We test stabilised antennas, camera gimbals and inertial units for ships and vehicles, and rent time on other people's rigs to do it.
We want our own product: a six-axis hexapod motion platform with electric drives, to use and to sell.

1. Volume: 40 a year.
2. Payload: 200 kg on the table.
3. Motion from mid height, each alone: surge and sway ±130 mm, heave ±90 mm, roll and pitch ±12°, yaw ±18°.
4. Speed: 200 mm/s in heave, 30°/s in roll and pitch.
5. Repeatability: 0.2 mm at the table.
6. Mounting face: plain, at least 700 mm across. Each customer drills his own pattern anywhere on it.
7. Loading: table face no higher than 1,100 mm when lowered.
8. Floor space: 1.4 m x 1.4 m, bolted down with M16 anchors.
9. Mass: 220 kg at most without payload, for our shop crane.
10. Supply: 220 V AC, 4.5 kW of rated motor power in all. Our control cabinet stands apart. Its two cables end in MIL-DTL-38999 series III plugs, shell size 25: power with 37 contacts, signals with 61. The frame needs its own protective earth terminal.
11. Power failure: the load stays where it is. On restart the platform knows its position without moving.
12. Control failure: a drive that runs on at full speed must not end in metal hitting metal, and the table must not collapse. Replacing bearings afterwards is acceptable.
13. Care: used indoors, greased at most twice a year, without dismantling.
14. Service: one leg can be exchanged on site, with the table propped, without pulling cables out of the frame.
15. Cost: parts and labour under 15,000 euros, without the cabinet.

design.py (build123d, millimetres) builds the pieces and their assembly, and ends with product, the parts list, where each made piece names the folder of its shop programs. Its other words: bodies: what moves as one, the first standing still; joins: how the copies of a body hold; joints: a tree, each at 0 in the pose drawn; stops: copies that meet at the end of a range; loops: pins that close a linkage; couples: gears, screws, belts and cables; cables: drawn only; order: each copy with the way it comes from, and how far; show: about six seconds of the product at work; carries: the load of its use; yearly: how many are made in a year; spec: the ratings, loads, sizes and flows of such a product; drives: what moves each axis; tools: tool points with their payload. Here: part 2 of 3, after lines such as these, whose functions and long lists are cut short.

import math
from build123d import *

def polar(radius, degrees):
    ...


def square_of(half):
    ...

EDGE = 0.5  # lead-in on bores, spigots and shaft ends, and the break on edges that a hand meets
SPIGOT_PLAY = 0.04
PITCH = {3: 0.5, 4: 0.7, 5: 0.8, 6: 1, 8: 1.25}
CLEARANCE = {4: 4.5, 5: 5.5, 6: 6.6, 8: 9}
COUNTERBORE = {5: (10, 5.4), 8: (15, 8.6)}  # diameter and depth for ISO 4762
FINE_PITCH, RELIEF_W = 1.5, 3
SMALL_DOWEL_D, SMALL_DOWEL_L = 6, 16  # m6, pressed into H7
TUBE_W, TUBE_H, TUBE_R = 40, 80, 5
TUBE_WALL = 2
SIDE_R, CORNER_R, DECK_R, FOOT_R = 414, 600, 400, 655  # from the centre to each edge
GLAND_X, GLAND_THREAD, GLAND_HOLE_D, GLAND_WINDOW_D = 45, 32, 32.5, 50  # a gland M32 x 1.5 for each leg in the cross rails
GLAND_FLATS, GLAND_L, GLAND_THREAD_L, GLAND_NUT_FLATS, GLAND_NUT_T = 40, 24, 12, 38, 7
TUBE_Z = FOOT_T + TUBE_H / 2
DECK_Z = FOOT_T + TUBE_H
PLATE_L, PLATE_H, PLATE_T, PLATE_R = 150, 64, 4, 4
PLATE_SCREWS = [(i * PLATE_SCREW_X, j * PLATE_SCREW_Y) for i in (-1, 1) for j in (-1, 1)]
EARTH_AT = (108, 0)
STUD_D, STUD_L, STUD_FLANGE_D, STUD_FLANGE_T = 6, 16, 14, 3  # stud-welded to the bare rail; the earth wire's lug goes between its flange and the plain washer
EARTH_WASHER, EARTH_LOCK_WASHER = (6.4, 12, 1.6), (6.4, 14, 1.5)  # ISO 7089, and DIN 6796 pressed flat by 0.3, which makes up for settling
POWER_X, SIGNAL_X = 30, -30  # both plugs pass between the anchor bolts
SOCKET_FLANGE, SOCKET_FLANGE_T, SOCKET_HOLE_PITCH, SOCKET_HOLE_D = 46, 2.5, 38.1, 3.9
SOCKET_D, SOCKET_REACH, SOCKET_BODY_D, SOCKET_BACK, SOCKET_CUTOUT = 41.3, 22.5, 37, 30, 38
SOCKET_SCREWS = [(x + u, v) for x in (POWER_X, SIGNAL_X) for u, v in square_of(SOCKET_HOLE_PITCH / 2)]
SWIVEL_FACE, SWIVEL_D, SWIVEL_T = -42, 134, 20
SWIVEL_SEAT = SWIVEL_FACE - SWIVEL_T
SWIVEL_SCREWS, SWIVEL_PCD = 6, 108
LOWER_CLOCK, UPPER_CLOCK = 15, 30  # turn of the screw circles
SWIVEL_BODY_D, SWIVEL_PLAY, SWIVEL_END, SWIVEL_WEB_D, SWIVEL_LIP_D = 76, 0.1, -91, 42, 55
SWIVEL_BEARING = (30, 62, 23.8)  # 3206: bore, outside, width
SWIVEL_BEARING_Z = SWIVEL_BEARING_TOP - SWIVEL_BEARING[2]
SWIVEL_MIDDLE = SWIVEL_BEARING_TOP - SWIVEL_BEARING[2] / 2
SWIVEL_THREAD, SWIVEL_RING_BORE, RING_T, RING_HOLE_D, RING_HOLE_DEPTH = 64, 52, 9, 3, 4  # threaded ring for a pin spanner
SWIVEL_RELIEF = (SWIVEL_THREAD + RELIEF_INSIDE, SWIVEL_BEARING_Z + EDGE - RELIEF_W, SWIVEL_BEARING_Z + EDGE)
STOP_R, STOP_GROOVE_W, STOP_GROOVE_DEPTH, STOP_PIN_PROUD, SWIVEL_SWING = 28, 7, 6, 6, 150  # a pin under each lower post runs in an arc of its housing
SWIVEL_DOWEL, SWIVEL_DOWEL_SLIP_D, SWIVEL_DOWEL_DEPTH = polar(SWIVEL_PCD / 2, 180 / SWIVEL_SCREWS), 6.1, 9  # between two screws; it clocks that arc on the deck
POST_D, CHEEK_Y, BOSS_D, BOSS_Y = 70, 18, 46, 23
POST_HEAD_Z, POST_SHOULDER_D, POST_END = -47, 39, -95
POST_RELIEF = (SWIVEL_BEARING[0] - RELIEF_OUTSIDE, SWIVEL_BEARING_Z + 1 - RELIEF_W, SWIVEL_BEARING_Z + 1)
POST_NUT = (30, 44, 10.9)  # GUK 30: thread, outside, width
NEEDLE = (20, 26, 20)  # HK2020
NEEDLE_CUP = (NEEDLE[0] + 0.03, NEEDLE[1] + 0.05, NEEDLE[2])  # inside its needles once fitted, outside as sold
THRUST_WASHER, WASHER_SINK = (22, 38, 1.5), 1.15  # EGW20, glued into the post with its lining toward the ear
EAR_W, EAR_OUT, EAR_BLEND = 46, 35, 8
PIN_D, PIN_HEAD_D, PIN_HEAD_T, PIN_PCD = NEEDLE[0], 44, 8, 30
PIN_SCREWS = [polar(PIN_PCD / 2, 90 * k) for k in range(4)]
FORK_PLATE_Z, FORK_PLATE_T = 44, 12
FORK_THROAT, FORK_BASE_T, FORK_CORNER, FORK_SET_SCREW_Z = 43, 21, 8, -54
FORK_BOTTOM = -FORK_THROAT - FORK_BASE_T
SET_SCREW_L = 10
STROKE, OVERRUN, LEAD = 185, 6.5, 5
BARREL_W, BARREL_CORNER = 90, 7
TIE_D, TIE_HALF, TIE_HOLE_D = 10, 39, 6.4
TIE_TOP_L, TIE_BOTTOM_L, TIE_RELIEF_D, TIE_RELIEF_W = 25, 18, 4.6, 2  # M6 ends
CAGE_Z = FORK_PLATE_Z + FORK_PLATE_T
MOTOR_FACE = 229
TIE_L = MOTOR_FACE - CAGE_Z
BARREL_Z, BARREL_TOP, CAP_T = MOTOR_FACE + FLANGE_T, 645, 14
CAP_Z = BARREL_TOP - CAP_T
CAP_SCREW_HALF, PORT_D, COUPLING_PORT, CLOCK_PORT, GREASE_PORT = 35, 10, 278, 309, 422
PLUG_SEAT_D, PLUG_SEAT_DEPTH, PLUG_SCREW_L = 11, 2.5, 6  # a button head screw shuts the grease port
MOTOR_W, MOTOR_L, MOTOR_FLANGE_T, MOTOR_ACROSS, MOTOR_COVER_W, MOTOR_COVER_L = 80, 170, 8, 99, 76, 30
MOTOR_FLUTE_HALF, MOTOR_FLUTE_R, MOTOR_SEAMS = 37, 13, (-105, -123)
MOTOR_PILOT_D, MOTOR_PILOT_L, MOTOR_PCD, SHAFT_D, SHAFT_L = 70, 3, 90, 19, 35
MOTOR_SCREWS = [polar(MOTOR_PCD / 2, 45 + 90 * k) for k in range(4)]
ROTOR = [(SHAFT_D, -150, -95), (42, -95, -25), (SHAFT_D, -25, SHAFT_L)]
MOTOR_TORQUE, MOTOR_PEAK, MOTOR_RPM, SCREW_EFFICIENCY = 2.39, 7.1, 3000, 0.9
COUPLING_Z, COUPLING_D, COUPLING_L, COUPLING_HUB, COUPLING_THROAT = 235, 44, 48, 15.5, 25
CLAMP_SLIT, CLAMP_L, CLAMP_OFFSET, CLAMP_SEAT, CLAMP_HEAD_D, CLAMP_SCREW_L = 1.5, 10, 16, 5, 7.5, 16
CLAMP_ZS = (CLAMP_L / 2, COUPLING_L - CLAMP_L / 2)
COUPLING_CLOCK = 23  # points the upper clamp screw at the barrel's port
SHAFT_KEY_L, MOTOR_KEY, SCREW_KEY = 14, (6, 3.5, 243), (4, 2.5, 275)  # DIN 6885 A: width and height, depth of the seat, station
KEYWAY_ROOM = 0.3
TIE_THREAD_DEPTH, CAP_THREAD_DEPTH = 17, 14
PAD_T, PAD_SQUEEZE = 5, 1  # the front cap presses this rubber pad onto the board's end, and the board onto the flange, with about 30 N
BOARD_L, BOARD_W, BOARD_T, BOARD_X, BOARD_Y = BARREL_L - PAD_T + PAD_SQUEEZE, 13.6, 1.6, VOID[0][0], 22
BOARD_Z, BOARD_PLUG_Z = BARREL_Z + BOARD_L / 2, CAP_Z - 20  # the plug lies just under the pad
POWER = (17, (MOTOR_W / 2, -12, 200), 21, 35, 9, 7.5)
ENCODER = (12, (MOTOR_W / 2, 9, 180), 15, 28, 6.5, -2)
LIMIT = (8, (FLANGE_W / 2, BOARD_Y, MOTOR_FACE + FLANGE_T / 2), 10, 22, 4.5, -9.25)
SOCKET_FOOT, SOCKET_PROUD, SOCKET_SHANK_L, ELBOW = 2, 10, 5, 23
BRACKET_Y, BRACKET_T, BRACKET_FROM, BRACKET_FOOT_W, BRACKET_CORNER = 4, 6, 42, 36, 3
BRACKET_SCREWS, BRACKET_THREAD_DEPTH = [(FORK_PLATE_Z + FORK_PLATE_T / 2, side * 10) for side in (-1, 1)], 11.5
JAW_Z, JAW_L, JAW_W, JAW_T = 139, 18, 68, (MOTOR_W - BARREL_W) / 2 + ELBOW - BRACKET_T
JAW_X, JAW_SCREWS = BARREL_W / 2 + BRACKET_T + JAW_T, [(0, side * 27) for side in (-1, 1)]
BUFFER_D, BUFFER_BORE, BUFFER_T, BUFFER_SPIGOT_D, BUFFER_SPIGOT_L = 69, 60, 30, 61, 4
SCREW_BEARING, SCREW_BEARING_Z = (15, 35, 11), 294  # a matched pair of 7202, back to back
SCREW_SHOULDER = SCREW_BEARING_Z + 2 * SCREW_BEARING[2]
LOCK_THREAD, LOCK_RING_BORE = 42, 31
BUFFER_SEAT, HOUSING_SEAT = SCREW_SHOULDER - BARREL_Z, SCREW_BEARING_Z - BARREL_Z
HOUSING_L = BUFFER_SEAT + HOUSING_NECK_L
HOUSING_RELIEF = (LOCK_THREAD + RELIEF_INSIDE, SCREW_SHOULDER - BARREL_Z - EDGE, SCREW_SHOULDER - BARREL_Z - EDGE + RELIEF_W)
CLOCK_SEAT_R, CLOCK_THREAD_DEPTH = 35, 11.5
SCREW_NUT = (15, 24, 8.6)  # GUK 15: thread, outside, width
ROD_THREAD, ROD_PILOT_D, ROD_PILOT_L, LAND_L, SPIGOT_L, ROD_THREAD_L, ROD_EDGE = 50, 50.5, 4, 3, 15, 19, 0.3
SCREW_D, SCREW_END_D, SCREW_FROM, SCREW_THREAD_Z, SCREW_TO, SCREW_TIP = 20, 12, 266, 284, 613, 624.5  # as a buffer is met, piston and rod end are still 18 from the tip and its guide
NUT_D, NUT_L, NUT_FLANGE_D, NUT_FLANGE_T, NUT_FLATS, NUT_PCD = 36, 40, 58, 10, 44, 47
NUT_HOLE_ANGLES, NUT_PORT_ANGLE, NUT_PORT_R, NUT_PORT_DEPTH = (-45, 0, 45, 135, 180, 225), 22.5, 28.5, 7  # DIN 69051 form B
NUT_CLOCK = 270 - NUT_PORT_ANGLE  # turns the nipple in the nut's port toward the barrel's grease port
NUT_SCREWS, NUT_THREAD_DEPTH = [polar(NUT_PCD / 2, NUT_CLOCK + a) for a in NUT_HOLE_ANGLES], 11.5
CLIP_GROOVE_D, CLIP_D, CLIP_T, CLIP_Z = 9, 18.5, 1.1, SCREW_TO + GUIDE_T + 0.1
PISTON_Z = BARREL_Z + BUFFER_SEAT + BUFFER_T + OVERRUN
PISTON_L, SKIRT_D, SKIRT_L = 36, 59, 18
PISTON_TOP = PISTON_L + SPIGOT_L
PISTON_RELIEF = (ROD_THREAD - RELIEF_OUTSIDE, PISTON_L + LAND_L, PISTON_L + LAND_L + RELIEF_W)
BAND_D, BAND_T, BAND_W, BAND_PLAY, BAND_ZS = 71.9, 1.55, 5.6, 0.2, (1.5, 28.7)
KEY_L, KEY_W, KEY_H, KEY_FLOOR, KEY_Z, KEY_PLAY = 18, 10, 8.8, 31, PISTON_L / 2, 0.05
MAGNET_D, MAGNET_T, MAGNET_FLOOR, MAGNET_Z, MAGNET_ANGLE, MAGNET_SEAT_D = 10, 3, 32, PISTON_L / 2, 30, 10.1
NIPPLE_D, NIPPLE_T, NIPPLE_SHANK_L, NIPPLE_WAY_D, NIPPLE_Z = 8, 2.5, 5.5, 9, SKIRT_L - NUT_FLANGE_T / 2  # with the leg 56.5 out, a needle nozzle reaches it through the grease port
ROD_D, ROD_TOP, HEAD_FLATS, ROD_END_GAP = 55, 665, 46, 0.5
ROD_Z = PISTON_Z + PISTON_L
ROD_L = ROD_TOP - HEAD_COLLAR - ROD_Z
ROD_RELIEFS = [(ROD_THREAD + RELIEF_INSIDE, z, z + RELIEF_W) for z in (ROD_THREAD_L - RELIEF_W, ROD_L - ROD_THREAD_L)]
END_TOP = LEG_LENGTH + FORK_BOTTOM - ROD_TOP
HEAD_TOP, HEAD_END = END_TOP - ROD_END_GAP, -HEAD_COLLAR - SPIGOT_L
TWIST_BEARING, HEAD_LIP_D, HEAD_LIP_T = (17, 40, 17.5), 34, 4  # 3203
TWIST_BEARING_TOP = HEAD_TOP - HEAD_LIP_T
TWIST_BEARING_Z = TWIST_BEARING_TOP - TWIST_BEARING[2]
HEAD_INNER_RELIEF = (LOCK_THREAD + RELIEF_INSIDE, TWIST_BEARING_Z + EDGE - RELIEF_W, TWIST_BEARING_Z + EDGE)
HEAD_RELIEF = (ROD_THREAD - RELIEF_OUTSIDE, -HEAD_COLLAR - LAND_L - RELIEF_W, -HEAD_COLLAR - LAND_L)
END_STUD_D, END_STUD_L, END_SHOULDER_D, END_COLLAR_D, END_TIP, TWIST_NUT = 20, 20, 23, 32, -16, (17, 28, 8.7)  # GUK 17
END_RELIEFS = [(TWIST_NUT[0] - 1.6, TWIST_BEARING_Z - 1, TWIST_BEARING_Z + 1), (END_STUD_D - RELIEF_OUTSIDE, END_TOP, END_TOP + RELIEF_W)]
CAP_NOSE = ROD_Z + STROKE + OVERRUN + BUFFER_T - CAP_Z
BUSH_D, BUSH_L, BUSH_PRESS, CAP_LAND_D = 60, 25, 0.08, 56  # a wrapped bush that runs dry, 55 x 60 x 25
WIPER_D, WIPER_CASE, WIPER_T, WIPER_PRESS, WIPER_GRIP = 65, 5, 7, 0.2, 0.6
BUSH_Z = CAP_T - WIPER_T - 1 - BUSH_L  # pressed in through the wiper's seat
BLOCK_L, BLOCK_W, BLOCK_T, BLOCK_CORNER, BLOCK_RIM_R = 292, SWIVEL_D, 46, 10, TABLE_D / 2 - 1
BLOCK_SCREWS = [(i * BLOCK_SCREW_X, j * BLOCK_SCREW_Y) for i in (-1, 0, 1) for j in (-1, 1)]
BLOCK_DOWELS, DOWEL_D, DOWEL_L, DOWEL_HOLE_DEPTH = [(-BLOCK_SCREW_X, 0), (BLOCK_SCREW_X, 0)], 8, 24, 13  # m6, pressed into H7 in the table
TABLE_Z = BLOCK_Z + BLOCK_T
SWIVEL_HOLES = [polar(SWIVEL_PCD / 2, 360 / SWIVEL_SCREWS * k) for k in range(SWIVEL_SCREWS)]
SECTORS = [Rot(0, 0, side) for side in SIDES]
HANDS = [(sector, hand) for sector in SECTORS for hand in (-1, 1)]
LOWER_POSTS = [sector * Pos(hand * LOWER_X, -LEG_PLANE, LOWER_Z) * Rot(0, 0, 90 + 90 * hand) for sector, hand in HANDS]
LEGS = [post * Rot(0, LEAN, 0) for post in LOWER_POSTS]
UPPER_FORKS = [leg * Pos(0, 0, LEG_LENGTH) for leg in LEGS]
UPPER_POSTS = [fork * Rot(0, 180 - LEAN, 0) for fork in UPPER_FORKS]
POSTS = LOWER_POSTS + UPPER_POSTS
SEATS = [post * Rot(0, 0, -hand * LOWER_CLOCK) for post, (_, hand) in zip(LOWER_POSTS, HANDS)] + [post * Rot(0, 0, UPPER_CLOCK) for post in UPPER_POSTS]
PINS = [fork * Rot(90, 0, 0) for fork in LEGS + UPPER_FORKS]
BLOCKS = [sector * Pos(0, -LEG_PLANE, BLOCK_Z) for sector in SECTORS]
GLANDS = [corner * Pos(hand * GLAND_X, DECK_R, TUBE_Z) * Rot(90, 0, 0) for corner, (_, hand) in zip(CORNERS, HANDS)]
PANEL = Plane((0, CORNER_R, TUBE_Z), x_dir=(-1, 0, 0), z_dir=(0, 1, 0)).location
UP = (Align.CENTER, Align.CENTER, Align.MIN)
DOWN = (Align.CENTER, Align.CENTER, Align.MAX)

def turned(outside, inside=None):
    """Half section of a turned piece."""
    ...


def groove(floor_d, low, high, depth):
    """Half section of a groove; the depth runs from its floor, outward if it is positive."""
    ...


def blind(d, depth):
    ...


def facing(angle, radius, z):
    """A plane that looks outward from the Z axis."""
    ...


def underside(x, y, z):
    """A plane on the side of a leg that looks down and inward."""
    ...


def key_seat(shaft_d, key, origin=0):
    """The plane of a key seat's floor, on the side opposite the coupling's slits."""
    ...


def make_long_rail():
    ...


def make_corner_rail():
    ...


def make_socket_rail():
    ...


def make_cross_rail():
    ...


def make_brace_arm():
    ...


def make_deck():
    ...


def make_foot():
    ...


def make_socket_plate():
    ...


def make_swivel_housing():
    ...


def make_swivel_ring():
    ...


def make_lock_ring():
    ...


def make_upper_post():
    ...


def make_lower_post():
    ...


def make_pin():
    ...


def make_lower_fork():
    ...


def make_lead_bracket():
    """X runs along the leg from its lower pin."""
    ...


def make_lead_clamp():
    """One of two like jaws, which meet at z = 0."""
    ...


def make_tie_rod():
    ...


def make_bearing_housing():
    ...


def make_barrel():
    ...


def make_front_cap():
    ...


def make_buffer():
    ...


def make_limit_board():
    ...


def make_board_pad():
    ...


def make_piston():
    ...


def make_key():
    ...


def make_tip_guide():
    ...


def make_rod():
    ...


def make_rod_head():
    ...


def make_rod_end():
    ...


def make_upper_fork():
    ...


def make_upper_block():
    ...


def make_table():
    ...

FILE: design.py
# ---- Bought pieces
def make_motor():
    with BuildPart() as part:
        for width, top, length in ((MOTOR_W, 0, MOTOR_L - MOTOR_COVER_L), (MOTOR_COVER_W, MOTOR_COVER_L - MOTOR_L, MOTOR_COVER_L)):
            with BuildSketch(Plane.XY.offset(top)):
                Rectangle(width, width)
                with Locations(*square_of(MOTOR_FLUTE_HALF)):
                    Circle(MOTOR_FLUTE_R, mode=Mode.SUBTRACT)
            extrude(amount=-length)
        with BuildSketch(*[Plane.XY.offset(z) for z in MOTOR_SEAMS]):
            Rectangle(MOTOR_W + 1, MOTOR_W + 1)
            Rectangle(MOTOR_W - 1, MOTOR_W - 1, mode=Mode.SUBTRACT)
        extrude(amount=-1, mode=Mode.SUBTRACT)
        with BuildSketch():
            Rectangle(MOTOR_W, MOTOR_W)
            Circle(MOTOR_ACROSS / 2, mode=Mode.INTERSECT)
            with Locations(*MOTOR_SCREWS):
                Circle(CLEARANCE[5] / 2, mode=Mode.SUBTRACT)
        extrude(amount=-MOTOR_FLANGE_T)
        revolve(turned([(MOTOR_PILOT_D - SPIGOT_PLAY, 0, MOTOR_PILOT_L, 0, EDGE)]), Axis.Z)
        for size, (x, y, station), outside, *_ in (POWER, ENCODER):
            with Locations(underside(x, y, station - MOTOR_FACE)):
                Box(outside, outside, SOCKET_FOOT, align=UP)
                Cylinder(size / 2, SOCKET_PROUD, align=UP)
        for d, low, high in ROTOR:
            with Locations((0, 0, high + 0.1)):
                blind(d + 0.1, high - low + 0.2)
    return part.part


def make_motor_rotor():
    with BuildPart() as part:
        revolve(turned(ROTOR), Axis.Z)
        with BuildSketch(key_seat(SHAFT_D, MOTOR_KEY, MOTOR_FACE)):
            SlotOverall(SHAFT_KEY_L, MOTOR_KEY[0])
        extrude(amount=SHAFT_D, mode=Mode.SUBTRACT)
    return part.part


def make_shaft_key(width):
    with BuildPart() as part:
        with BuildSketch():
            SlotOverall(SHAFT_KEY_L, width)
        extrude(amount=width)
    return part.part


def clamp_seat(z):
    """The face that a clamp screw's head bears on."""
    return Plane((-CLAMP_SEAT, CLAMP_OFFSET, z), x_dir=(0, 0, 1), z_dir=(-1, 0, 0))


def make_coupling():
    with BuildPart() as part:
        low, high = COUPLING_HUB, COUPLING_L - COUPLING_HUB
        revolve(turned([(COUPLING_D, 0, low), (COUPLING_D - 4, low, high), (COUPLING_D, high, COUPLING_L)],
                       [(SHAFT_D, 0, low), (COUPLING_THROAT, low, high), (SCREW_END_D, high, COUPLING_L)]), Axis.Z)
        for z, inward, d, (width, depth, _) in zip(CLAMP_ZS, (1, -1), (SHAFT_D, SCREW_END_D), (MOTOR_KEY, SCREW_KEY)):
            with Locations((0, COUPLING_D / 4, z)):
                Box(CLAMP_SLIT, COUPLING_D / 2, CLAMP_L, mode=Mode.SUBTRACT)
            with Locations((-COUPLING_D / 4, COUPLING_D / 4, z + inward * (CLAMP_L + CLAMP_SLIT) / 2)):
                Box(COUPLING_D / 2 + CLAMP_SLIT, COUPLING_D / 2, CLAMP_SLIT, mode=Mode.SUBTRACT)
            with Locations((0, 0, z)):
                Box(width, d / 2 - depth + width + KEYWAY_ROOM, 2 * COUPLING_HUB, align=(Align.CENTER, Align.MAX, Align.CENTER), mode=Mode.SUBTRACT)
            with Locations(clamp_seat(z)):
                Cylinder(CLAMP_HEAD_D / 2, COUPLING_D, align=UP, mode=Mode.SUBTRACT)
                blind(CLEARANCE[4], CLAMP_SEAT)
                blind(4, COUPLING_D)
    return part.part


def make_ball_screw():
    with BuildPart() as part:
        revolve(turned([(SCREW_END_D, SCREW_FROM, SCREW_THREAD_Z), (SCREW_BEARING[0], SCREW_THREAD_Z, SCREW_SHOULDER),
                        (SCREW_D, SCREW_SHOULDER, SCREW_TO), (SCREW_END_D, SCREW_TO, SCREW_TIP)]), Axis.Z)
        revolve(groove(CLIP_GROOVE_D, CLIP_Z, CLIP_Z + CLIP_T + 0.05, 2), Axis.Z, mode=Mode.SUBTRACT)
        with BuildSketch(key_seat(SCREW_END_D, SCREW_KEY)):
            SlotOverall(SHAFT_KEY_L, SCREW_KEY[0])
        extrude(amount=SCREW_END_D, mode=Mode.SUBTRACT)
    return part.part


def make_ball_nut():
    with BuildPart() as part:
        with BuildSketch():
            Circle(NUT_FLANGE_D / 2)
            Rectangle(NUT_FLANGE_D, NUT_FLATS, mode=Mode.INTERSECT)
            with Locations(*[polar(NUT_PCD / 2, a) for a in NUT_HOLE_ANGLES]):
                Circle(CLEARANCE[6] / 2, mode=Mode.SUBTRACT)
        extrude(amount=-NUT_FLANGE_T)
        with Locations(facing(NUT_PORT_ANGLE, NUT_PORT_R, -NUT_FLANGE_T / 2)):
            Cylinder(NIPPLE_WAY_D / 2, NIPPLE_T, align=UP, mode=Mode.SUBTRACT)
            blind(6, NUT_PORT_DEPTH)
            blind(2, NUT_FLANGE_D / 2)
        revolve(turned([(NUT_D - SPIGOT_PLAY, 0, NUT_L - NUT_FLANGE_T, 0, EDGE)]), Axis.Z)
        Hole(SCREW_D / 2 + 0.05)
    return part.part


def make_sleeve(bore, outside, width, edge=0.3):
    """Needle cups, bushes, washers and guide bands."""
    with BuildPart() as part:
        revolve(turned([(outside, 0, width, edge, edge)], [(bore, 0, width, edge, edge)]), Axis.Z)
    return part.part


def bearing_diameters(bore, outside):
    """Of the inner raceway, the inner ring and the outer ring's face."""
    return [bore + share * (outside - bore) for share in (0.2, 0.35, 0.7)]


def make_inner_ring(bore, outside, width):
    race, ring, _ = bearing_diameters(bore, outside)
    with BuildPart() as part:
        revolve(turned([(ring, 0, width, 0, 0)], [(bore, 0, width)]), Axis.Z)
        revolve(groove(race, width / 4, 3 * width / 4, ring), Axis.Z, mode=Mode.SUBTRACT)
    return part.part


def make_outer_ring(bore, outside, width):
    """With its balls, and its seals, which lie below the rings' faces."""
    race, ring, face = bearing_diameters(bore, outside)
    with BuildPart() as part:
        revolve(turned([(outside, 0, width)], [(face, 0, EDGE, 0, 0), (ring + 0.1, EDGE, width - EDGE, 0, 0), (face, width - EDGE, width, 0, 0)]), Axis.Z)
        revolve(groove(race + 0.04, width / 4 + 0.02, 3 * width / 4 - 0.02, (face - race) / 2), Axis.Z)
    return part.part


def make_locknut(thread, outside, width):
    with BuildPart() as part:
        revolve(turned([(outside, 0, width - 1), (thread + 0.6 * (outside - thread), width - 1, width, 0, 0)], [(thread, 0, width)]), Axis.Z)
        with PolarLocations(outside / 2, 4):
            Box(4, 4, 2 * (width - 1), mode=Mode.SUBTRACT)
    return part.part


def make_wiper():
    with BuildPart() as part:
        revolve(turned([(WIPER_D + WIPER_PRESS, 0, WIPER_CASE), (ROD_D + 4, WIPER_CASE, WIPER_T, 0, 1)],
                       [(ROD_D + 2, 0, WIPER_CASE, 0, 0), (ROD_D - WIPER_GRIP, WIPER_CASE, WIPER_T, 1, 0)]), Axis.Z)
    return part.part


def make_grease_nipple():
    """A funnel nipple, slotted for a screwdriver."""
    with BuildPart() as part:
        revolve(turned([(6, -NIPPLE_SHANK_L, 0, EDGE, 0), (NIPPLE_D, 0, NIPPLE_T, 0, 0.3)]), Axis.Z)
        with Locations((0, 0, NIPPLE_T)):
            Cone(1, 3, 2, align=DOWN, mode=Mode.SUBTRACT)
            Box(NIPPLE_D, 1.2, 1, align=DOWN, mode=Mode.SUBTRACT)
            blind(2, NIPPLE_T + NIPPLE_SHANK_L)
    return part.part


def make_button_screw():
    """ISO 7380 M6."""
    with BuildPart() as part:
        with BuildSketch(Plane.XZ):
            with BuildLine():
                Polyline((2.1, 3.3), (0, 3.3), (0, -PLUG_SCREW_L), (2.4, -PLUG_SCREW_L), (3, 0.6 - PLUG_SCREW_L), (3, 0), (5.25, 0), (5.25, 0.5))
                RadiusArc((5.25, 0.5), (2.1, 3.3), -6)
            make_face()
        revolve(axis=Axis.Z)
        with BuildSketch(Plane.XY.offset(3.3)):
            RegularPolygon(4 / 2, 6, major_radius=False)
        extrude(amount=-2.1, mode=Mode.SUBTRACT)
    return part.part


def make_limit_socket():
    size, _, outside, *_ = LIMIT
    with BuildPart() as part:
        revolve(turned([(size, -SOCKET_SHANK_L, SOCKET_PROUD)]), Axis.Z)
        with BuildSketch():
            RegularPolygon(outside / 2, 6, major_radius=False, rotation=30)
        extrude(amount=SOCKET_FOOT)
    return part.part


def make_angled_plug(size, _, outside, tail, lead, __):
    """Its coupling nut is on the Z axis; its tail points along -X."""
    with BuildPart() as part:
        revolve(turned([(outside, SOCKET_FOOT + 1, SOCKET_PROUD + 1), (outside - 2, SOCKET_PROUD + 1, ELBOW + outside / 2 - 1, 0, outside / 5)]), Axis.Z)
        with Locations(Plane((0, 0, ELBOW), z_dir=(-1, 0, 0))):
            Cone(outside / 2 - 2, lead / 2 + 1, tail, align=UP)
        Cylinder(size / 2, SOCKET_PROUD, align=UP, mode=Mode.SUBTRACT)
    return part.part


def make_cable_clamp():
    """A gland whose cap nut squeezes a rubber insert round the three leads of a leg."""
    with BuildPart() as part:
        revolve(turned([(GLAND_THREAD, -GLAND_THREAD_L, 0, 1, 0), (GLAND_FLATS - 2, 0, GLAND_L, 0, 4)]), Axis.Z)
        for z, height in ((0, 5), (9, 10)):
            with BuildSketch(Plane.XY.offset(z)):
                RegularPolygon(GLAND_FLATS / 2, 6, major_radius=False)
            extrude(amount=height)
        for *_, lead, place in (POWER, ENCODER, LIMIT):
            with Locations((place, 0)):
                Hole(lead / 2)
    return part.part


def make_gland_nut():
    with BuildPart() as part:
        with BuildSketch():
            RegularPolygon(GLAND_NUT_FLATS / 2, 6, major_radius=False)
            Circle(GLAND_THREAD / 2, mode=Mode.SUBTRACT)
        extrude(amount=GLAND_NUT_T)
    return part.part


def make_socket():
    """A keyed receptacle with a square flange and a backshell."""
    mouth = SOCKET_D / 2 - 2.5
    with BuildPart() as part:
        revolve(turned([(SOCKET_BODY_D, -SOCKET_BACK, 0, 1, 0), (SOCKET_D, 0, SOCKET_REACH, 0, EDGE)]), Axis.Z)
        with BuildSketch():
            RectangleRounded(SOCKET_FLANGE, SOCKET_FLANGE, 3)
            with Locations(*square_of(SOCKET_HOLE_PITCH / 2)):
                Circle(SOCKET_HOLE_D / 2, mode=Mode.SUBTRACT)
        extrude(amount=SOCKET_FLANGE_T)
        with BuildSketch(Plane.XY.offset(SOCKET_REACH)):
            Circle(mouth)
            with Locations((0, mouth)):
                Rectangle(3, 2)
        extrude(amount=-14, mode=Mode.SUBTRACT)
    return part.part


def make_earth_stud():
    with BuildPart() as part:
        revolve(turned([(STUD_FLANGE_D, 0, STUD_FLANGE_T, 0, 0), (STUD_D, STUD_FLANGE_T, STUD_FLANGE_T + STUD_L, 0, 0.7)]), Axis.Z)
    return part.part


def make_earth_nut():
    """ISO 7040 M6."""
    with BuildPart() as part:
        with BuildSketch():
            RegularPolygon(10 / 2, 6, major_radius=False)
        extrude(amount=5.2)
        with Locations((0, 0, 5.2)):
            Cone(9.4 / 2, 8 / 2, 1.8, align=UP)
        Hole(STUD_D / 2)
    return part.part


def make_screw(size, length):
    """ISO 4762."""
    head, key = {3: (5.5, 2.5), 4: (7, 3), 5: (8.5, 4), 6: (10, 5), 8: (13, 6)}[size]
    with BuildPart() as part:
        revolve(turned([(size, -length, 0, 0.6, 0), (head, 0, size, 0, size / 10)]), Axis.Z)
        with BuildSketch(Plane.XY.offset(size)):
            RegularPolygon(key / 2, 6, major_radius=False)
        extrude(amount=-0.55 * size, mode=Mode.SUBTRACT)
    return part.part


def make_set_screw():
    """ISO 4026 M5 x 10."""
    with BuildPart() as part:
        revolve(turned([(5, -SET_SCREW_L, 0, 0.6, 0)]), Axis.Z)
        with BuildSketch():
            RegularPolygon(2.5 / 2, 6, major_radius=False)
        extrude(amount=-3.9, mode=Mode.SUBTRACT)
    return part.part


def make_dome_nut():
    """DIN 1587 M6."""
    with BuildPart() as part:
        with BuildSketch():
            RegularPolygon(10 / 2, 6, major_radius=False)
        extrude(amount=4.8)
        with BuildSketch(Plane.XZ):
            with BuildLine():
                Polyline((0, 12), (0, 4.8), (4.75, 4.8), (4.75, 7.25))
                CenterArc((0, 7.25), 4.75, 0, 90)
            make_face()
        revolve(axis=Axis.Z)
        Hole(6 / 2, 7.2)
    return part.part


def make_clip():
    """DIN 6799 for a groove of 9."""
    with BuildPart() as part:
        with BuildSketch():
            Circle(CLIP_D / 2)
            Circle(CLIP_GROOVE_D / 2, mode=Mode.SUBTRACT)
            Rectangle(CLIP_D, 7.6, align=(Align.MIN, Align.CENTER), mode=Mode.SUBTRACT)
        extrude(amount=CLIP_T)
    return part.part


def make_plug(d, length, edge):
    """Dowel pins and magnets."""
    with BuildPart() as part:
        revolve(turned([(d, 0, length, edge, edge)]), Axis.Z)
    return part.part


def along(z, *more):
    """The same place on each of the six legs, with any further places within it."""
    return [leg * Pos(0, 0, z) * place for leg in LEGS for place in more or [Pos()]]


def spots(points, z=0, flip=False):
    return [Pos(x, y, z) * Rot(180 * flip, 0, 0) for x, y in points]


def each(frames, *places):
    return [frame * place for frame in frames for place in places]


def copies(places, piece):
    return [place * piece for place in places]


if __name__ == "__main__":
    CHEEKS = [facing(angle, BOSS_Y - WASHER_SINK, 0).location for angle in (90, 270)]
    CLOCKED = Rot(0, 0, COUPLING_CLOCK)
    EARTH, JAWS = PANEL * Pos(*EARTH_AT, STUD_FLANGE_T), along(JAW_Z, underside(JAW_X, BRACKET_Y, 0).location)
    BRACKETS = along(0, underside(BARREL_W / 2, BRACKET_Y, 0).location)
    assembly = Compound(children=[
        *copies(SECTORS, make_foot()),  # Foot
        *copies(each(SECTORS, Rot(0, 0, 180) * Pos(0, SIDE_R - TUBE_W / 2, TUBE_Z)), make_long_rail()),  # Long rail
        *copies(each(SECTORS[1:], Pos(0, CORNER_R - TUBE_W / 2, TUBE_Z)), make_corner_rail()),  # Corner rail
        Pos(0, CORNER_R - TUBE_W / 2, TUBE_Z) * make_socket_rail(),  # Socket rail-1
        *copies(each(SECTORS, Pos(0, DECK_R + TUBE_W / 2, TUBE_Z) * Rot(0, 0, 180)), make_cross_rail()),  # Cross rail
        *copies(each(SECTORS, Pos(0, 0, TUBE_Z) * Rot(0, 0, -90)), make_brace_arm()),  # Brace arm
        *copies(each(SECTORS, Pos(0, 0, DECK_Z)), make_deck()),  # Deck
        PANEL * make_socket_plate(),  # Socket plate-1
        *copies(each([PANEL], *spots(PLATE_SCREWS, PLATE_T)), make_screw(4, 8)),  # Plate screw
        PANEL * Pos(EARTH_AT) * make_earth_stud(),  # Earth stud-1
        EARTH * make_sleeve(*EARTH_WASHER, 0),  # Earth washer-1
        EARTH * Pos(0, 0, EARTH_WASHER[2]) * make_sleeve(*EARTH_LOCK_WASHER, 0),  # Earth lock washer-1
        EARTH * Pos(0, 0, EARTH_WASHER[2] + EARTH_LOCK_WASHER[2]) * make_earth_nut(),  # Earth nut-1
        PANEL * Pos(POWER_X, 0, PLATE_T) * make_socket(),  # Power socket-1
        PANEL * Pos(SIGNAL_X, 0, PLATE_T) * make_socket(),  # Signal socket-1
        *copies(each([PANEL], *spots(SOCKET_SCREWS, PLATE_T + SOCKET_FLANGE_T)), make_screw(3, 6)),  # Socket screw
        *copies(GLANDS, make_cable_clamp()),  # Cable clamp
        *copies(each(GLANDS, Pos(0, 0, -TUBE_WALL - GLAND_NUT_T)), make_gland_nut()),  # Gland nut

        *copies(each(SEATS[:6], Pos(*SWIVEL_DOWEL, SWIVEL_SEAT - SMALL_DOWEL_L / 2)), make_plug(SMALL_DOWEL_D, SMALL_DOWEL_L, 0.6)),  # Swivel dowel
        *copies(SEATS, make_swivel_housing()),  # Swivel housing
        *copies(each(SEATS, *spots(SWIVEL_HOLES, SWIVEL_FACE - COUNTERBORE[8][1])), make_screw(8, 25)),  # Swivel screw
        *copies(each(SEATS, Pos(0, 0, SWIVEL_BEARING_Z)), make_outer_ring(*SWIVEL_BEARING)),  # Swivel bearing outer
        *copies(each(POSTS, Pos(0, 0, SWIVEL_BEARING_Z)), make_inner_ring(*SWIVEL_BEARING)),  # Swivel bearing inner
        *copies(each(SEATS, *spots([(0, 0)], SWIVEL_BEARING_Z, flip=True)), make_swivel_ring()),  # Swivel ring
        *copies(LOWER_POSTS, make_lower_post()),  # Lower post
        *copies(each(LOWER_POSTS, Pos(STOP_R, 0, POST_HEAD_Z - STOP_PIN_PROUD)), make_plug(SMALL_DOWEL_D, SMALL_DOWEL_L, 0.6)),  # Stop pin
        *copies(UPPER_POSTS, make_upper_post()),  # Upper post
        *copies(each(POSTS, Pos(0, 0, SWIVEL_BEARING_Z - POST_NUT[2])), make_locknut(*POST_NUT)),  # Post locknut
        *copies(each(each(POSTS, *CHEEKS), Pos(0, 0, -NEEDLE[2])), make_sleeve(*NEEDLE_CUP)),  # Needle bearing
        *copies(each(POSTS, *CHEEKS), make_sleeve(*THRUST_WASHER, 0)),  # Thrust washer
        *copies(PINS, make_pin()),  # Pin
        *copies(each(PINS, *spots(PIN_SCREWS, EAR_OUT + PIN_HEAD_T - COUNTERBORE[5][1])), make_screw(5, 10)),  # Pin screw
        *copies(LEGS, make_lower_fork()),  # Lower fork
        *copies(along(CAGE_Z, *spots(square_of(TIE_HALF))), make_tie_rod()),  # Tie rod
        *copies(along(FORK_PLATE_Z, *spots(square_of(TIE_HALF), flip=True)), make_dome_nut()),  # Dome nut
        *copies(along(MOTOR_FACE), make_motor()),  # Motor
        *copies(along(MOTOR_FACE, CLOCKED), make_motor_rotor()),  # Motor rotor
        *copies(along(MOTOR_FACE - MOTOR_FLANGE_T, *spots(MOTOR_SCREWS, flip=True)), make_screw(5, 16)),  # Motor screw
        *copies(along(0, underside(*POWER[1]).location), make_angled_plug(*POWER)),  # Power plug
        *copies(along(0, underside(*ENCODER[1]).location), make_angled_plug(*ENCODER)),  # Encoder plug
        *copies(along(0, underside(*LIMIT[1]).location), make_angled_plug(*LIMIT)),  # Limit plug
        *copies(along(0, underside(*LIMIT[1]).location), make_limit_socket()),  # Limit socket
        *copies(BRACKETS, make_lead_bracket()),  # Lead bracket
        *copies(each(BRACKETS, *spots(BRACKET_SCREWS, BRACKET_T)), make_screw(5, 16)),  # Bracket screw
        *copies(each(JAWS, Pos(), Rot(0, 180, 0)), make_lead_clamp()),  # Lead clamp
        *copies(each(JAWS, *spots(JAW_SCREWS, JAW_T)), make_screw(4, 30)),  # Jaw screw
        *copies(along(0, CLOCKED * key_seat(SHAFT_D, MOTOR_KEY).location), make_shaft_key(MOTOR_KEY[0])),  # Motor key
        *copies(along(0, CLOCKED * key_seat(SCREW_END_D, SCREW_KEY).location), make_shaft_key(SCREW_KEY[0])),  # Screw key
        *copies(along(COUPLING_Z, CLOCKED), make_coupling()),  # Coupling
        *copies(along(COUPLING_Z, *[CLOCKED * clamp_seat(z).location for z in CLAMP_ZS]), make_screw(4, CLAMP_SCREW_L)),  # Coupling screw
        *copies(along(BARREL_Z), make_bearing_housing()),  # Bearing housing
        *copies(along(0, facing(180, CLOCK_SEAT_R, CLOCK_PORT).location), make_screw(5, 10)),  # Clocking screw
        *copies(along(SCREW_BEARING_Z, Pos(), Pos(0, 0, SCREW_BEARING[2])), make_outer_ring(*SCREW_BEARING)),  # Screw bearing outer
        *copies(along(SCREW_BEARING_Z, Pos(), Pos(0, 0, SCREW_BEARING[2])), make_inner_ring(*SCREW_BEARING)),  # Screw bearing inner
        *copies(along(SCREW_SHOULDER) + along(ROD_TOP + TWIST_BEARING_Z, Rot(180, 0, 0)), make_lock_ring()),  # Lock ring
        *copies(along(SCREW_BEARING_Z - SCREW_NUT[2]), make_locknut(*SCREW_NUT)),  # Screw locknut
        *copies(along(0, CLOCKED), make_ball_screw()),  # Ball screw
        *copies(along(PISTON_Z + SKIRT_L, Rot(0, 0, NUT_CLOCK)), make_ball_nut()),  # Ball nut
        *copies(along(PISTON_Z + SKIRT_L - NUT_FLANGE_T, *spots(NUT_SCREWS, flip=True)), make_screw(6, 20)),  # Nut screw
        *copies(along(PISTON_Z, facing(270, NUT_PORT_R, NIPPLE_Z).location), make_grease_nipple()),  # Grease nipple
        *copies(along(SCREW_TO), make_tip_guide()),  # Tip guide
        *copies(along(CLIP_Z), make_clip()),  # Guide clip
        *copies(along(PISTON_Z), make_piston()),  # Piston
        *copies(along(PISTON_Z + BAND_PLAY / 2, *[Pos(0, 0, z) for z in BAND_ZS]), make_sleeve(BAND_D - 2 * BAND_T, BAND_D, BAND_W)),  # Guide band
        *copies(along(PISTON_Z, facing(90, KEY_FLOOR, KEY_Z).location), make_key()),  # Key
        *copies(along(PISTON_Z, facing(MAGNET_ANGLE, MAGNET_FLOOR, MAGNET_Z).location), make_plug(MAGNET_D, MAGNET_T, 0.15)),  # Magnet
        *copies(along(0, Pos(0, 0, BARREL_Z + BUFFER_SEAT), Pos(0, 0, CAP_Z + CAP_NOSE - BUFFER_T)), make_buffer()),  # Buffer
        *copies(along(BARREL_Z), make_barrel()),  # Barrel
        *copies(along(0, facing(270, BARREL_W / 2 - PLUG_SEAT_DEPTH, GREASE_PORT).location), make_button_screw()),  # Grease plug
        *copies(along(BOARD_Z, Plane((BOARD_X, BOARD_Y, 0), x_dir=(0, 0, 1), z_dir=(-1, 0, 0)).location), make_limit_board()),  # Limit board
        *copies(along(CAP_Z - PAD_T), make_board_pad()),  # Board pad
        *copies(along(CAP_Z), make_front_cap()),  # Front cap
        *copies(along(BARREL_TOP - COUNTERBORE[5][1], *spots(square_of(CAP_SCREW_HALF))), make_screw(5, 20)),  # Cap screw
        *copies(along(CAP_Z + BUSH_Z), make_sleeve(ROD_D, BUSH_D + BUSH_PRESS, BUSH_L, EDGE)),  # Rod bush
        *copies(along(BARREL_TOP - WIPER_T), make_wiper()),  # Wiper
        *copies(along(ROD_Z), make_rod()),  # Rod
        *copies(along(ROD_TOP), make_rod_head()),  # Rod head
        *copies(along(ROD_TOP + TWIST_BEARING_Z), make_outer_ring(*TWIST_BEARING)),  # Twist bearing outer
        *copies(along(ROD_TOP + TWIST_BEARING_Z), make_inner_ring(*TWIST_BEARING)),  # Twist bearing inner
        *copies(along(ROD_TOP + TWIST_BEARING_Z - TWIST_NUT[2]), make_locknut(*TWIST_NUT)),  # Twist locknut
        *copies(along(ROD_TOP), make_rod_end()),  # Rod end
        *copies(UPPER_FORKS, make_upper_fork()),  # Upper fork
        *copies(each(UPPER_FORKS, facing(180, END_STUD_D / 2 + SET_SCREW_L, FORK_SET_SCREW_Z).location), make_set_screw()),  # Fork screw
        *copies(BLOCKS, make_upper_block()),  # Upper block
        *copies(each(BLOCKS, *spots(BLOCK_SCREWS, COUNTERBORE[8][1], flip=True)), make_screw(8, 50)),  # Block screw
        *copies(each(BLOCKS, *spots(BLOCK_DOWELS, BLOCK_T - DOWEL_L / 2)), make_plug(DOWEL_D, DOWEL_L, 0.8)),  # Dowel
        Pos(0, 0, TABLE_Z) * make_table(),  # Table-1
    ])


# ---- The product
def copy(piece, k, per=1):
    """The names of a piece's copies on leg or swivel k, counted from 0."""
    return [f"{piece}-{k * per + j + 1}" for j in range(per)]


def one(piece, k):
    return f"{piece}-{k + 1}"


def named(k, *pieces):
    return [name for piece in pieces for name in copy(piece, k, PER.get(piece, 1))]


def point(frame, x=0, y=0, z=0):
    return [round(v, 3) for v in (frame * Pos(x, y, z)).position]


def way(frame, x=0, y=0, z=1):
    return [round(v, 6) for v in ((frame * Pos(x, y, z)).position - frame.position).normalized()]


def put(names, frame=Pos(), direction=(0, 0, 1), travel=30):
    return {"put": [names] if isinstance(names, str) else names, "from": way(frame, *direction), "travel": travel}


def thread(male, d, pitch, start, end):
    return {"male": male, "d": d, "pitch": pitch, "from": [0, 0, start] if isinstance(start, (int, float)) else list(start), "to": [0, 0, end] if isinstance(end, (int, float)) else list(end)}


def made(name, material, finish, *threads):
    return name, {"folder": name.lower().replace(" ", "_"), "material": material, "finish": finish, **({"threads": list(threads)} if threads else {})}


def bought(name, what, grams, *threads, material="bearing steel 100Cr6", finish="steel"):
    return name, {"bought": what, "grams": grams, "material": material, "finish": finish, **({"threads": list(threads)} if threads else {})}


def standard(name, what, finish="zinc steel"):
    return name, {"bought": what, "finish": finish}


PER = {"Swivel screw": SWIVEL_SCREWS, "Needle bearing": 2, "Thrust washer": 2, "Pin screw": 4, "Tie rod": 4, "Dome nut": 4, "Motor screw": 4, "Coupling screw": 2, "Screw bearing outer": 2,
       "Screw bearing inner": 2, "Nut screw": len(NUT_SCREWS), "Guide band": 2, "Buffer": 2, "Cap screw": 4, "Bracket screw": 2, "Lead clamp": 2, "Jaw screw": 2, "Block screw": len(BLOCK_SCREWS), "Dowel": 2}
STEEL, ALUMINIUM = "mild steel S235", "aluminium 6061-T6"
BRIGHT, BLACK, GOLD, SILVER = "anodised aluminium", "#1c1c1c anodised aluminium", "#a5721e anodised aluminium", "#c9cbcd paint"
MOTOR = ("AC servo motor 80 frame 220 V 750 W 2.39 Nm 3000 rpm with 24 V brake, multi-turn absolute encoder, keyed shaft, M17 and M12 sockets, "
         f"flange corners turned to diameter {MOTOR_ACROSS} and flange holes {CLEARANCE[5]} by its maker")
BALL_SCREW = "ball screw SFS2005 C5, 20 x 5, preloaded nut, ends machined"
SWIVEL_UNIT = "double-row angular contact ball bearing 3206-2RS 30x62x23.8"
SCREW_UNIT = "angular contact ball bearing 7202-2RS 15x35x11, universally matched"
TWIST_UNIT = "double-row angular contact ball bearing 3203-2RS 17x40x17.5"
POST_THREAD = thread(True, POST_NUT[0], FINE_PITCH, POST_END, POST_RELIEF[1])

PIECES = dict([
    *[made(name, STEEL, SILVER) for name in ("Foot", "Long rail", "Corner rail", "Socket rail", "Cross rail", "Brace arm", "Deck")],
    made("Socket plate", ALUMINIUM, "aluminium"),
    made("Swivel housing", ALUMINIUM, BRIGHT, thread(False, SWIVEL_THREAD, FINE_PITCH, SWIVEL_END, SWIVEL_RELIEF[1])),
    made("Swivel ring", "steel C45", "blackened steel", thread(True, SWIVEL_THREAD, FINE_PITCH, 0, RING_T)),
    made("Lock ring", "steel C45", "blackened steel", thread(True, LOCK_THREAD, FINE_PITCH, 0, RING_T)),
    made("Lower post", "aluminium 7075-T6", BRIGHT, POST_THREAD),
    made("Upper post", "aluminium 7075-T6", GOLD, POST_THREAD),
    made("Pin", "case-hardening steel 16MnCr5", "nickel"),
    made("Lower fork", ALUMINIUM, BRIGHT),
    made("Tie rod", "alloy steel 42CrMo4", "nickel", thread(True, 6, 1, -TIE_BOTTOM_L, -TIE_RELIEF_W), thread(True, 6, 1, TIE_L + TIE_TOP_L, TIE_L + TIE_RELIEF_W)),
    made("Bearing housing", ALUMINIUM, BLACK, thread(False, LOCK_THREAD, FINE_PITCH, HOUSING_L, HOUSING_RELIEF[2])),
    made("Barrel", "aluminium 6063-T6", BRIGHT, *[thread(False, 6, 1, (x, y, 0), (x, y, TIE_THREAD_DEPTH)) for x, y in square_of(TIE_HALF)]),
    made("Front cap", ALUMINIUM, BRIGHT),
    made("Buffer", "TPU", "#d9a02c plastic"),
    made("Limit board", "FR4", "green"),
    made("Piston", ALUMINIUM, "aluminium", thread(True, ROD_THREAD, FINE_PITCH, PISTON_TOP, PISTON_RELIEF[2])),
    made("Key", "acetal (POM)", "white plastic"),
    made("Tip guide", "acetal (POM)", "white plastic"),
    made("Rod", "steel C45", "chrome", thread(False, ROD_THREAD, FINE_PITCH, ROD_PILOT_L, ROD_RELIEFS[0][1]), thread(False, ROD_THREAD, FINE_PITCH, ROD_L - ROD_PILOT_L, ROD_RELIEFS[1][2])),
    made("Rod head", "stainless steel 303", "stainless steel", thread(True, ROD_THREAD, FINE_PITCH, HEAD_END, HEAD_RELIEF[1]), thread(False, LOCK_THREAD, FINE_PITCH, HEAD_END, HEAD_INNER_RELIEF[1])),
    made("Rod end", "stainless steel 303", "stainless steel", thread(True, TWIST_NUT[0], 1, END_TIP, END_RELIEFS[0][1]), thread(True, END_STUD_D, FINE_PITCH, END_TOP + END_STUD_L, END_RELIEFS[1][2])),
    made("Upper fork", ALUMINIUM, BRIGHT, thread(False, END_STUD_D, FINE_PITCH, FORK_BOTTOM, -FORK_THROAT)),
    made("Upper block", ALUMINIUM, BRIGHT),
    made("Table", ALUMINIUM, BRIGHT),
    made("Lead bracket", ALUMINIUM, BLACK),
    made("Lead clamp", "PA12", "black plastic"),
    made("Board pad", "rubber NBR", "black rubber"),
    bought("Motor", MOTOR, 2450, *[thread(True, size, 1, (x + SOCKET_PROUD, y, z - MOTOR_FACE), (x + SOCKET_FOOT, y, z - MOTOR_FACE)) for size, (x, y, z), *_ in (POWER, ENCODER)],
           material="aluminium A380", finish="black paint"),
    bought("Motor rotor", MOTOR, 650, material="steel C45"),
    bought("Coupling", "backlash-free double-disc coupling 44 x 48, clamp hubs 19 and 12 with keyways, 12 Nm, 24 Nm peak", 130,
           *[thread(False, 4, PITCH[4], (CLAMP_SLIT / 2, CLAMP_OFFSET, z), (CLAMP_SCREW_L - 2, CLAMP_OFFSET, z)) for z in CLAMP_ZS], material=ALUMINIUM, finish="aluminium"),
    bought("Motor key", "parallel key DIN 6885 A 6x6x14", 3.6, material="steel C45"), bought("Screw key", "parallel key DIN 6885 A 4x4x14", 1.6, material="steel C45"),
    bought("Ball screw", BALL_SCREW, 740, thread(True, SCREW_NUT[0], 1, SCREW_THREAD_Z, SCREW_BEARING_Z + 1)),
    bought("Ball nut", BALL_SCREW, 270, thread(False, 6, 1, *[(*polar(r, NUT_PORT_ANGLE), -NUT_FLANGE_T / 2) for r in (NUT_PORT_R, NUT_PORT_R - NUT_PORT_DEPTH)])),
    bought("Swivel bearing outer", SWIVEL_UNIT, 200), bought("Swivel bearing inner", SWIVEL_UNIT, 90),
    bought("Screw bearing outer", SCREW_UNIT, 32), bought("Screw bearing inner", SCREW_UNIT, 13),
    bought("Twist bearing outer", TWIST_UNIT, 68), bought("Twist bearing inner", TWIST_UNIT, 28),
    bought("Needle bearing", "drawn-cup needle bearing HK2020-2RS 20x26x20", 24),
    bought("Thrust washer", "PTFE-lined thrust washer EGW20 22x38x1.5", 8, material="phosphor bronze", finish="bronze"),
    bought("Post locknut", "self-locking slotted nut GUK M30x1.5", 75, thread(False, POST_NUT[0], FINE_PITCH, 0, POST_NUT[2]), material="steel C45"),
    bought("Screw locknut", "self-locking slotted nut GUK M15x1", 19, thread(False, SCREW_NUT[0], 1, 0, SCREW_NUT[2]), material="steel C45"),
    bought("Twist locknut", "self-locking slotted nut GUK M17x1", 21, thread(False, TWIST_NUT[0], 1, 0, TWIST_NUT[2]), material="steel C45"),
    ("Guide band", {"bought": "PTFE-bronze guide strip 5.6 x 1.55, cut to length", "grams": 5, "material": "PTFE", "finish": "brown plastic", "flexible": True}),
    bought("Rod bush", "wrapped steel bush lined with bronze and PTFE, PAP5525 P10 55x60x25", 84, material="mild steel S235"),
    bought("Wiper", "press-in rod wiper 55x65x5/7", 12, material="rubber NBR", finish="black rubber"),
    bought("Grease nipple", "funnel grease nipple DIN 3405 M6, slotted", 2, thread(True, 6, 1, 0, -NIPPLE_SHANK_L), material="free-cutting steel 11SMnPb30", finish="zinc steel"),
    bought("Cable clamp", "cable gland M32x1.5 with strain relief and a three-hole insert 9 / 6.5 / 4.5", 35, thread(True, GLAND_THREAD, FINE_PITCH, 0, -GLAND_THREAD_L), material="PA6", finish="light grey plastic"),
    bought("Gland nut", "gland locknut M32x1.5", 4, thread(False, GLAND_THREAD, FINE_PITCH, 0, GLAND_NUT_T), material="PA6", finish="light grey plastic"),
    *[bought(name, what, grams, thread(False, size, 1, SOCKET_FOOT + 1, SOCKET_PROUD), material=material, finish=finish) for name, what, grams, (size, *_), material, finish in (
        ("Power plug", "angled screened plug M17, keyed, 7 pins 630 V 14 A", 55, POWER, "zinc", "nickel"),
        ("Encoder plug", "angled screened plug M12, A-coded, 8 pins", 14, ENCODER, "TPU", "black plastic"),
        ("Limit plug", "angled screened plug M8, keyed, 4 pins", 5, LIMIT, "TPU", "black plastic"))],
    bought("Limit socket", "screw-in panel socket M8, 4 pins, with wires and a latching JST GH plug", 6, thread(True, LIMIT[0], 1, 0, -SOCKET_SHANK_L), thread(True, LIMIT[0], 1, SOCKET_PROUD, SOCKET_FOOT),
           material="brass C360", finish="nickel"),
    bought("Power socket", "panel socket D38999/20 shell 25, 37 crimp pins 600 V 13 A, key N, with screening backshell and cable clamp", 100, material=ALUMINIUM, finish="nickel"),
    bought("Signal socket", "panel socket D38999/20 shell 25, 61 crimp pins 7.5 A, key A, with screening backshell and cable clamp", 95, material=ALUMINIUM, finish="nickel"),
    bought("Earth stud", "earthing weld stud M6x16 with a contact flange of 14, A2", 7, thread(True, STUD_D, PITCH[STUD_D], STUD_FLANGE_T + STUD_L, STUD_FLANGE_T),
           material="stainless steel 304", finish="stainless steel"),
    bought("Earth lock washer", "conical spring washer DIN 6796 for M6, stainless", 1.4, material="stainless spring steel 301", finish="stainless steel"),
    standard("Earth nut", "ISO7040 M6"), standard("Bracket screw", "ISO4762 M5x16", "blackened steel"), standard("Jaw screw", "ISO4762 M4x30", "blackened steel"),
    standard("Swivel screw", "ISO4762 M8x25"), standard("Block screw", "ISO4762 M8x50"), standard("Nut screw", "ISO4762 M6x20"),
    standard("Pin screw", "ISO4762 M5x10"), standard("Motor screw", "ISO4762 M5x16"), standard("Cap screw", "ISO4762 M5x20"), standard("Clocking screw", "ISO4762 M5x10", "blackened steel"),
    standard("Plate screw", "ISO4762 M4x8"), standard("Coupling screw", "ISO4762 M4x16", "blackened steel"), standard("Fork screw", "ISO4026 M5x10"), standard("Dome nut", "DIN1587 M6"),
    standard("Socket screw", "ISO4762 M3x6"), standard("Earth washer", "ISO7089 M6"), standard("Guide clip", "DIN6799 9"), standard("Dowel", "ISO2338 8x24", "steel"), standard("Magnet", "MAGNET 10x3", "nickel"),
    standard("Swivel dowel", "ISO2338 6x16", "steel"), standard("Stop pin", "ISO2338 6x16", "steel"), standard("Grease plug", "ISO7380 M6x6"),
])

FIXED_SWIVEL = ("Swivel housing", "Swivel screw", "Swivel bearing outer", "Swivel ring")
TURNING_SWIVEL = ("Swivel bearing inner", "Post locknut", "Needle bearing", "Thrust washer")
PLUGS = ("Power plug", "Encoder plug", "Limit plug")
CORNER_RAILS = ["Socket rail-1", "Corner rail-1", "Corner rail-2"]
BODIES = {"base": copy("Foot", 0, 3), "table": ["Table-1"] + [name for k in range(3) for name in named(k, "Upper block", "Block screw", "Dowel")]}
JOINTS, LOOPS, COUPLES, STOPS, DRIVES, JOINS = [], [], [], [], [], [["Earth stud-1", "Socket rail-1", "weld"]]
THRUST = 2 * math.pi * SCREW_EFFICIENCY / LEAD * 1000  # newtons for each newton metre

for k in range(3):
    rails = [one("Long rail", (k + 1) % 3), one("Long rail", (k + 2) % 3)]
    JOINS += [[rail, other, "weld"] for rail in rails for other in (CORNER_RAILS[k], one("Cross rail", k))]
    JOINS += [[one(plate, k), tube, "weld"] for plate in ("Foot", "Deck") for tube in (*rails, CORNER_RAILS[k], one("Cross rail", k))]
    JOINS += [[one("Brace arm", k), other, "weld"] for other in (one("Long rail", k), one("Brace arm", (k + 1) % 3))]
    JOINS += [[dowel, "Table-1", "press"] for dowel in named(k, "Dowel")]

for k, (leg, low, high) in enumerate(zip(LEGS, LOWER_POSTS, UPPER_POSTS)):
    n, top = k + 1, k + 6
    BODIES["base"] += named(k, *FIXED_SWIVEL)
    BODIES["table"] += named(top, *FIXED_SWIVEL)
    BODIES[f"lower post {n}"] = named(k, "Lower post", "Stop pin", *TURNING_SWIVEL)
    BODIES[f"cylinder {n}"] = named(k, "Barrel", "Pin", "Pin screw", "Lower fork", "Tie rod", "Dome nut", "Motor", "Motor screw", "Bearing housing", "Clocking screw", "Screw bearing outer",
                                    "Lock ring", "Buffer", "Grease plug", "Limit board", "Front cap", "Cap screw", "Rod bush", "Wiper", "Limit socket", *PLUGS,
                                    "Board pad", "Lead bracket", "Bracket screw", "Lead clamp", "Jaw screw")
    BODIES[f"screw {n}"] = named(k, "Ball screw", "Motor rotor", "Motor key", "Screw key", "Coupling", "Coupling screw", "Screw bearing inner", "Screw locknut", "Tip guide", "Guide clip")
    BODIES[f"rod {n}"] = named(k, "Rod", "Ball nut", "Nut screw", "Grease nipple", "Piston", "Guide band", "Key", "Magnet", "Rod head", "Twist bearing outer") + named(top, "Lock ring")
    BODIES[f"fork {n}"] = named(k, "Upper fork", "Rod end", "Twist bearing inner", "Twist locknut", "Fork screw") + named(top, "Pin", "Pin screw")
    BODIES[f"upper post {n}"] = named(k, "Upper post") + named(top, *TURNING_SWIVEL)
    swing, travel = [end * SWIVEL_SWING - HANDS[k][1] * LOWER_CLOCK for end in (-1, 1)], [-OVERRUN, STROKE + OVERRUN]
    # The pins need no stops: even with the buffers pressed solid a leg leans 49 degrees at most from its lower post and 77 from its upper one.
    # The lower swivels' stops, at 165 degrees one way and 135 the other, keep the leads from being wound up. Any way of the six legs between their buffers asks 84 at most,
    # and the mixes of ends with the buffers pressed solid 161 and 96
    JOINTS += [
        {"name": f"lower swivel {n}", "type": "hinge", "on": "base", "moves": f"lower post {n}", "at": point(low, z=SWIVEL_MIDDLE), "axis": way(low), "range": swing},
        {"name": f"lower pin {n}", "type": "hinge", "on": f"lower post {n}", "moves": f"cylinder {n}", "at": point(leg), "axis": way(leg, 0, 1, 0), "range": [-60, 25]},
        {"name": f"leg {n}", "type": "slide", "on": f"cylinder {n}", "moves": f"rod {n}", "at": point(leg, z=CAP_Z), "axis": way(leg), "range": travel},
        {"name": f"motor {n}", "type": "hinge", "on": f"cylinder {n}", "moves": f"screw {n}", "at": point(leg, z=SCREW_BEARING_Z), "axis": way(leg)},
        {"name": f"twist {n}", "type": "hinge", "on": f"rod {n}", "moves": f"fork {n}", "at": point(leg, z=ROD_TOP + TWIST_BEARING_TOP - TWIST_BEARING[2] / 2), "axis": way(leg)},
    ]
    swivel = {"name": f"upper swivel {n}", "type": "hinge", "at": point(high, z=SWIVEL_MIDDLE), "axis": way(high)}
    if k == 0:
        JOINTS += [{"name": "upper pin 1", "type": "hinge", "on": "fork 1", "moves": "upper post 1", "at": point(high), "axis": way(leg, 0, 1, 0), "range": [-55, 45]},
                   {**swivel, "on": "upper post 1", "moves": "table"}]
    else:
        JOINTS.append({**swivel, "on": "table", "moves": f"upper post {n}"})
        LOOPS += [{"between": [f"upper post {n}", f"fork {n}"], "at": point(high, y=side * NEEDLE[2]), "axis": way(leg, 0, 1, 0)} for side in (-1, 1)]
    COUPLES.append({"follows": f"motor {n}", "drive": f"leg {n}", "ratio": -360 / LEAD, "between": named(k, "Ball screw", "Ball nut"), "unit": True})
    STOPS += [{"joint": f"leg {n}", "at": at, "between": [one("Piston", k), buffer]} for at, buffer in zip(travel, named(k, "Buffer"))]
    STOPS += [{"joint": f"lower swivel {n}", "at": at, "between": named(k, "Stop pin", "Swivel housing")} for at in swing]
    DRIVES.append({"joint": f"leg {n}", "by": named(k, "Motor", "Motor rotor"), "rated": round(MOTOR_TORQUE * THRUST, -2), "peak": round(MOTOR_PEAK * THRUST, -2), "speed": MOTOR_RPM * LEAD / 60, "brake": True})
    JOINS += [[name, one(post, k), join] for post, j in (("Lower post", k), ("Upper post", top)) for piece, join in (("Needle bearing", "press"), ("Thrust washer", "glue")) for name in named(j, piece)]
    JOINS += [[name, one("Front cap", k), "press"] for name in named(k, "Rod bush", "Wiper")]
    JOINS += [[*named(k, "Stop pin", "Lower post"), "press"], [one("Swivel dowel", k), one("Deck", (k // 2 - HANDS[k][1]) % 3), "press"]]
    JOINS += [[*named(k, "Coupling", shaft), "clamp"] for shaft in ("Motor rotor", "Ball screw")]
    JOINS += [[buffer, one(seat, k), "press"] for buffer, seat in zip(named(k, "Buffer"), ("Bearing housing", "Front cap"))]
    JOINS.append([one("Magnet", k), one("Piston", k), "glue"])

BELOW, HEAD_SIDE, PORT_SIDE, PLUG_SIDE = (0, 0, -1), (0, -1, 0), (-1, 0, 0), (1, 0, 0)


def by_path(names, frame, *moves):
    return {"put": names, "path": [[round(v, 3) for v in (frame * Pos(move)).position - frame.position] for move in moves]}


def swivel_steps(j):
    frame, post = POSTS[j], one("Lower post" if j < 6 else "Upper post", j % 6)
    cheeks = [put(name, frame, (0, side, 0), 30) for piece in ("Needle bearing", "Thrust washer") for name, side in zip(named(j, piece), (1, -1))]
    return [{"group": f"post {j + 1}", "steps": [{"put": [post]}, *cheeks, *[put(named(j, "Stop pin"), frame, BELOW, 15)] * (j < 6)]},
            {"group": f"swivel {j + 1}", "steps": [
                {"put": named(j, "Swivel housing")}, put(named(j, "Swivel bearing outer", "Swivel bearing inner"), frame, BELOW, 45), put(named(j, "Swivel ring"), frame, BELOW, 20),
                put(f"@post {j + 1}", frame, travel=60), put(named(j, "Post locknut"), frame, BELOW, 20)]}]


def pin_steps(j):
    return [put(named(j, "Pin"), PINS[j], travel=75), put(named(j, "Pin screw"), PINS[j], travel=20)]

def leg_steps(k):
    leg, n, buffers = LEGS[k], k + 1, named(k, "Buffer")
    shaft = leg * Rot(0, 0, COUPLING_CLOCK)
    bearings = [put([outer, inner], leg, travel=40) for outer, inner in zip(named(k, "Screw bearing outer"), named(k, "Screw bearing inner"))]
    return [
        {"group": f"screw bearings {n}", "steps": [
            {"put": named(k, "Bearing housing")}, *bearings, put(named(k, "Lock ring"), leg, travel=20), put(buffers[0], leg, travel=20), put(named(k, "Limit socket"), leg, PLUG_SIDE, 15)]},
        {"group": f"motor {n}", "steps": [
            {"put": named(k, "Motor", "Motor rotor")}, put(named(k, "Motor key"), shaft, HEAD_SIDE, 10), put(named(k, "Coupling"), leg, travel=35), put(named(k, "Coupling screw"), shaft, PORT_SIDE)]},
        {"group": f"cap {n}", "steps": [{"put": named(k, "Front cap")}, put(named(k, "Rod bush"), leg, travel=40), put(named(k, "Wiper"), leg, travel=10), put(buffers[1], leg, BELOW, 10)]},
        {"group": f"rod end {n}", "steps": [{"put": named(k, "Rod end")}, put(named(k, "Twist bearing outer", "Twist bearing inner"), leg, BELOW, 35), put(named(k, "Twist locknut"), leg, BELOW, 15)]},
        {"group": f"rod head {n}", "steps": [{"put": named(k, "Rod head")}, put(f"@rod end {n}", leg, BELOW, 60), put(named(k + 6, "Lock ring"), leg, BELOW, 15)]},
        {"group": f"leg {n}", "steps": [
            {"put": named(k, "Ball screw", "Ball nut")}, put(named(k, "Piston"), leg, travel=290), put(named(k, "Nut screw"), leg, BELOW, 40), put(named(k, "Grease nipple"), leg, HEAD_SIDE, 15),
            put(named(k, "Tip guide"), leg, travel=20), put(named(k, "Guide clip"), leg, PORT_SIDE, 20), put(named(k, "Rod"), leg, travel=255), put(f"@rod head {n}", leg, travel=25),
            {"put": named(k, "Guide band"), "in_place": "wound"}, put(named(k, "Key"), leg, (0, 1, 0), 15), put(named(k, "Magnet"), leg, (*polar(1, MAGNET_ANGLE), 0), 15),
            put(f"@screw bearings {n}", leg, BELOW, 80), put(named(k, "Screw locknut"), leg, BELOW, 75), by_path(named(k, "Screw key"), shaft, (0, -8, 0), (0, 0, -60)),
            put(named(k, "Barrel"), leg, travel=470), put(named(k, "Clocking screw"), leg, PORT_SIDE, 25), put(named(k, "Grease plug"), leg, HEAD_SIDE, 15),
            put(f"@motor {n}", leg, BELOW, 60), put(named(k, "Motor screw"), leg, BELOW, 180),
            put(named(k, "Tie rod"), leg, BELOW, 210), put(named(k, "Lower fork"), leg, BELOW, 25), put(named(k, "Dome nut"), leg, BELOW, 15),
            put(named(k, "Lead bracket"), leg, PLUG_SIDE), put(named(k, "Bracket screw"), leg, PLUG_SIDE),
            put(named(k, "Limit board"), leg, travel=400), put(named(k, "Board pad"), leg, travel=80), put(f"@cap {n}", leg, travel=100), put(named(k, "Cap screw"), leg),
            put(named(k, "Upper fork"), leg), put(named(k, "Fork screw"), leg, PORT_SIDE, 20)]},
    ]
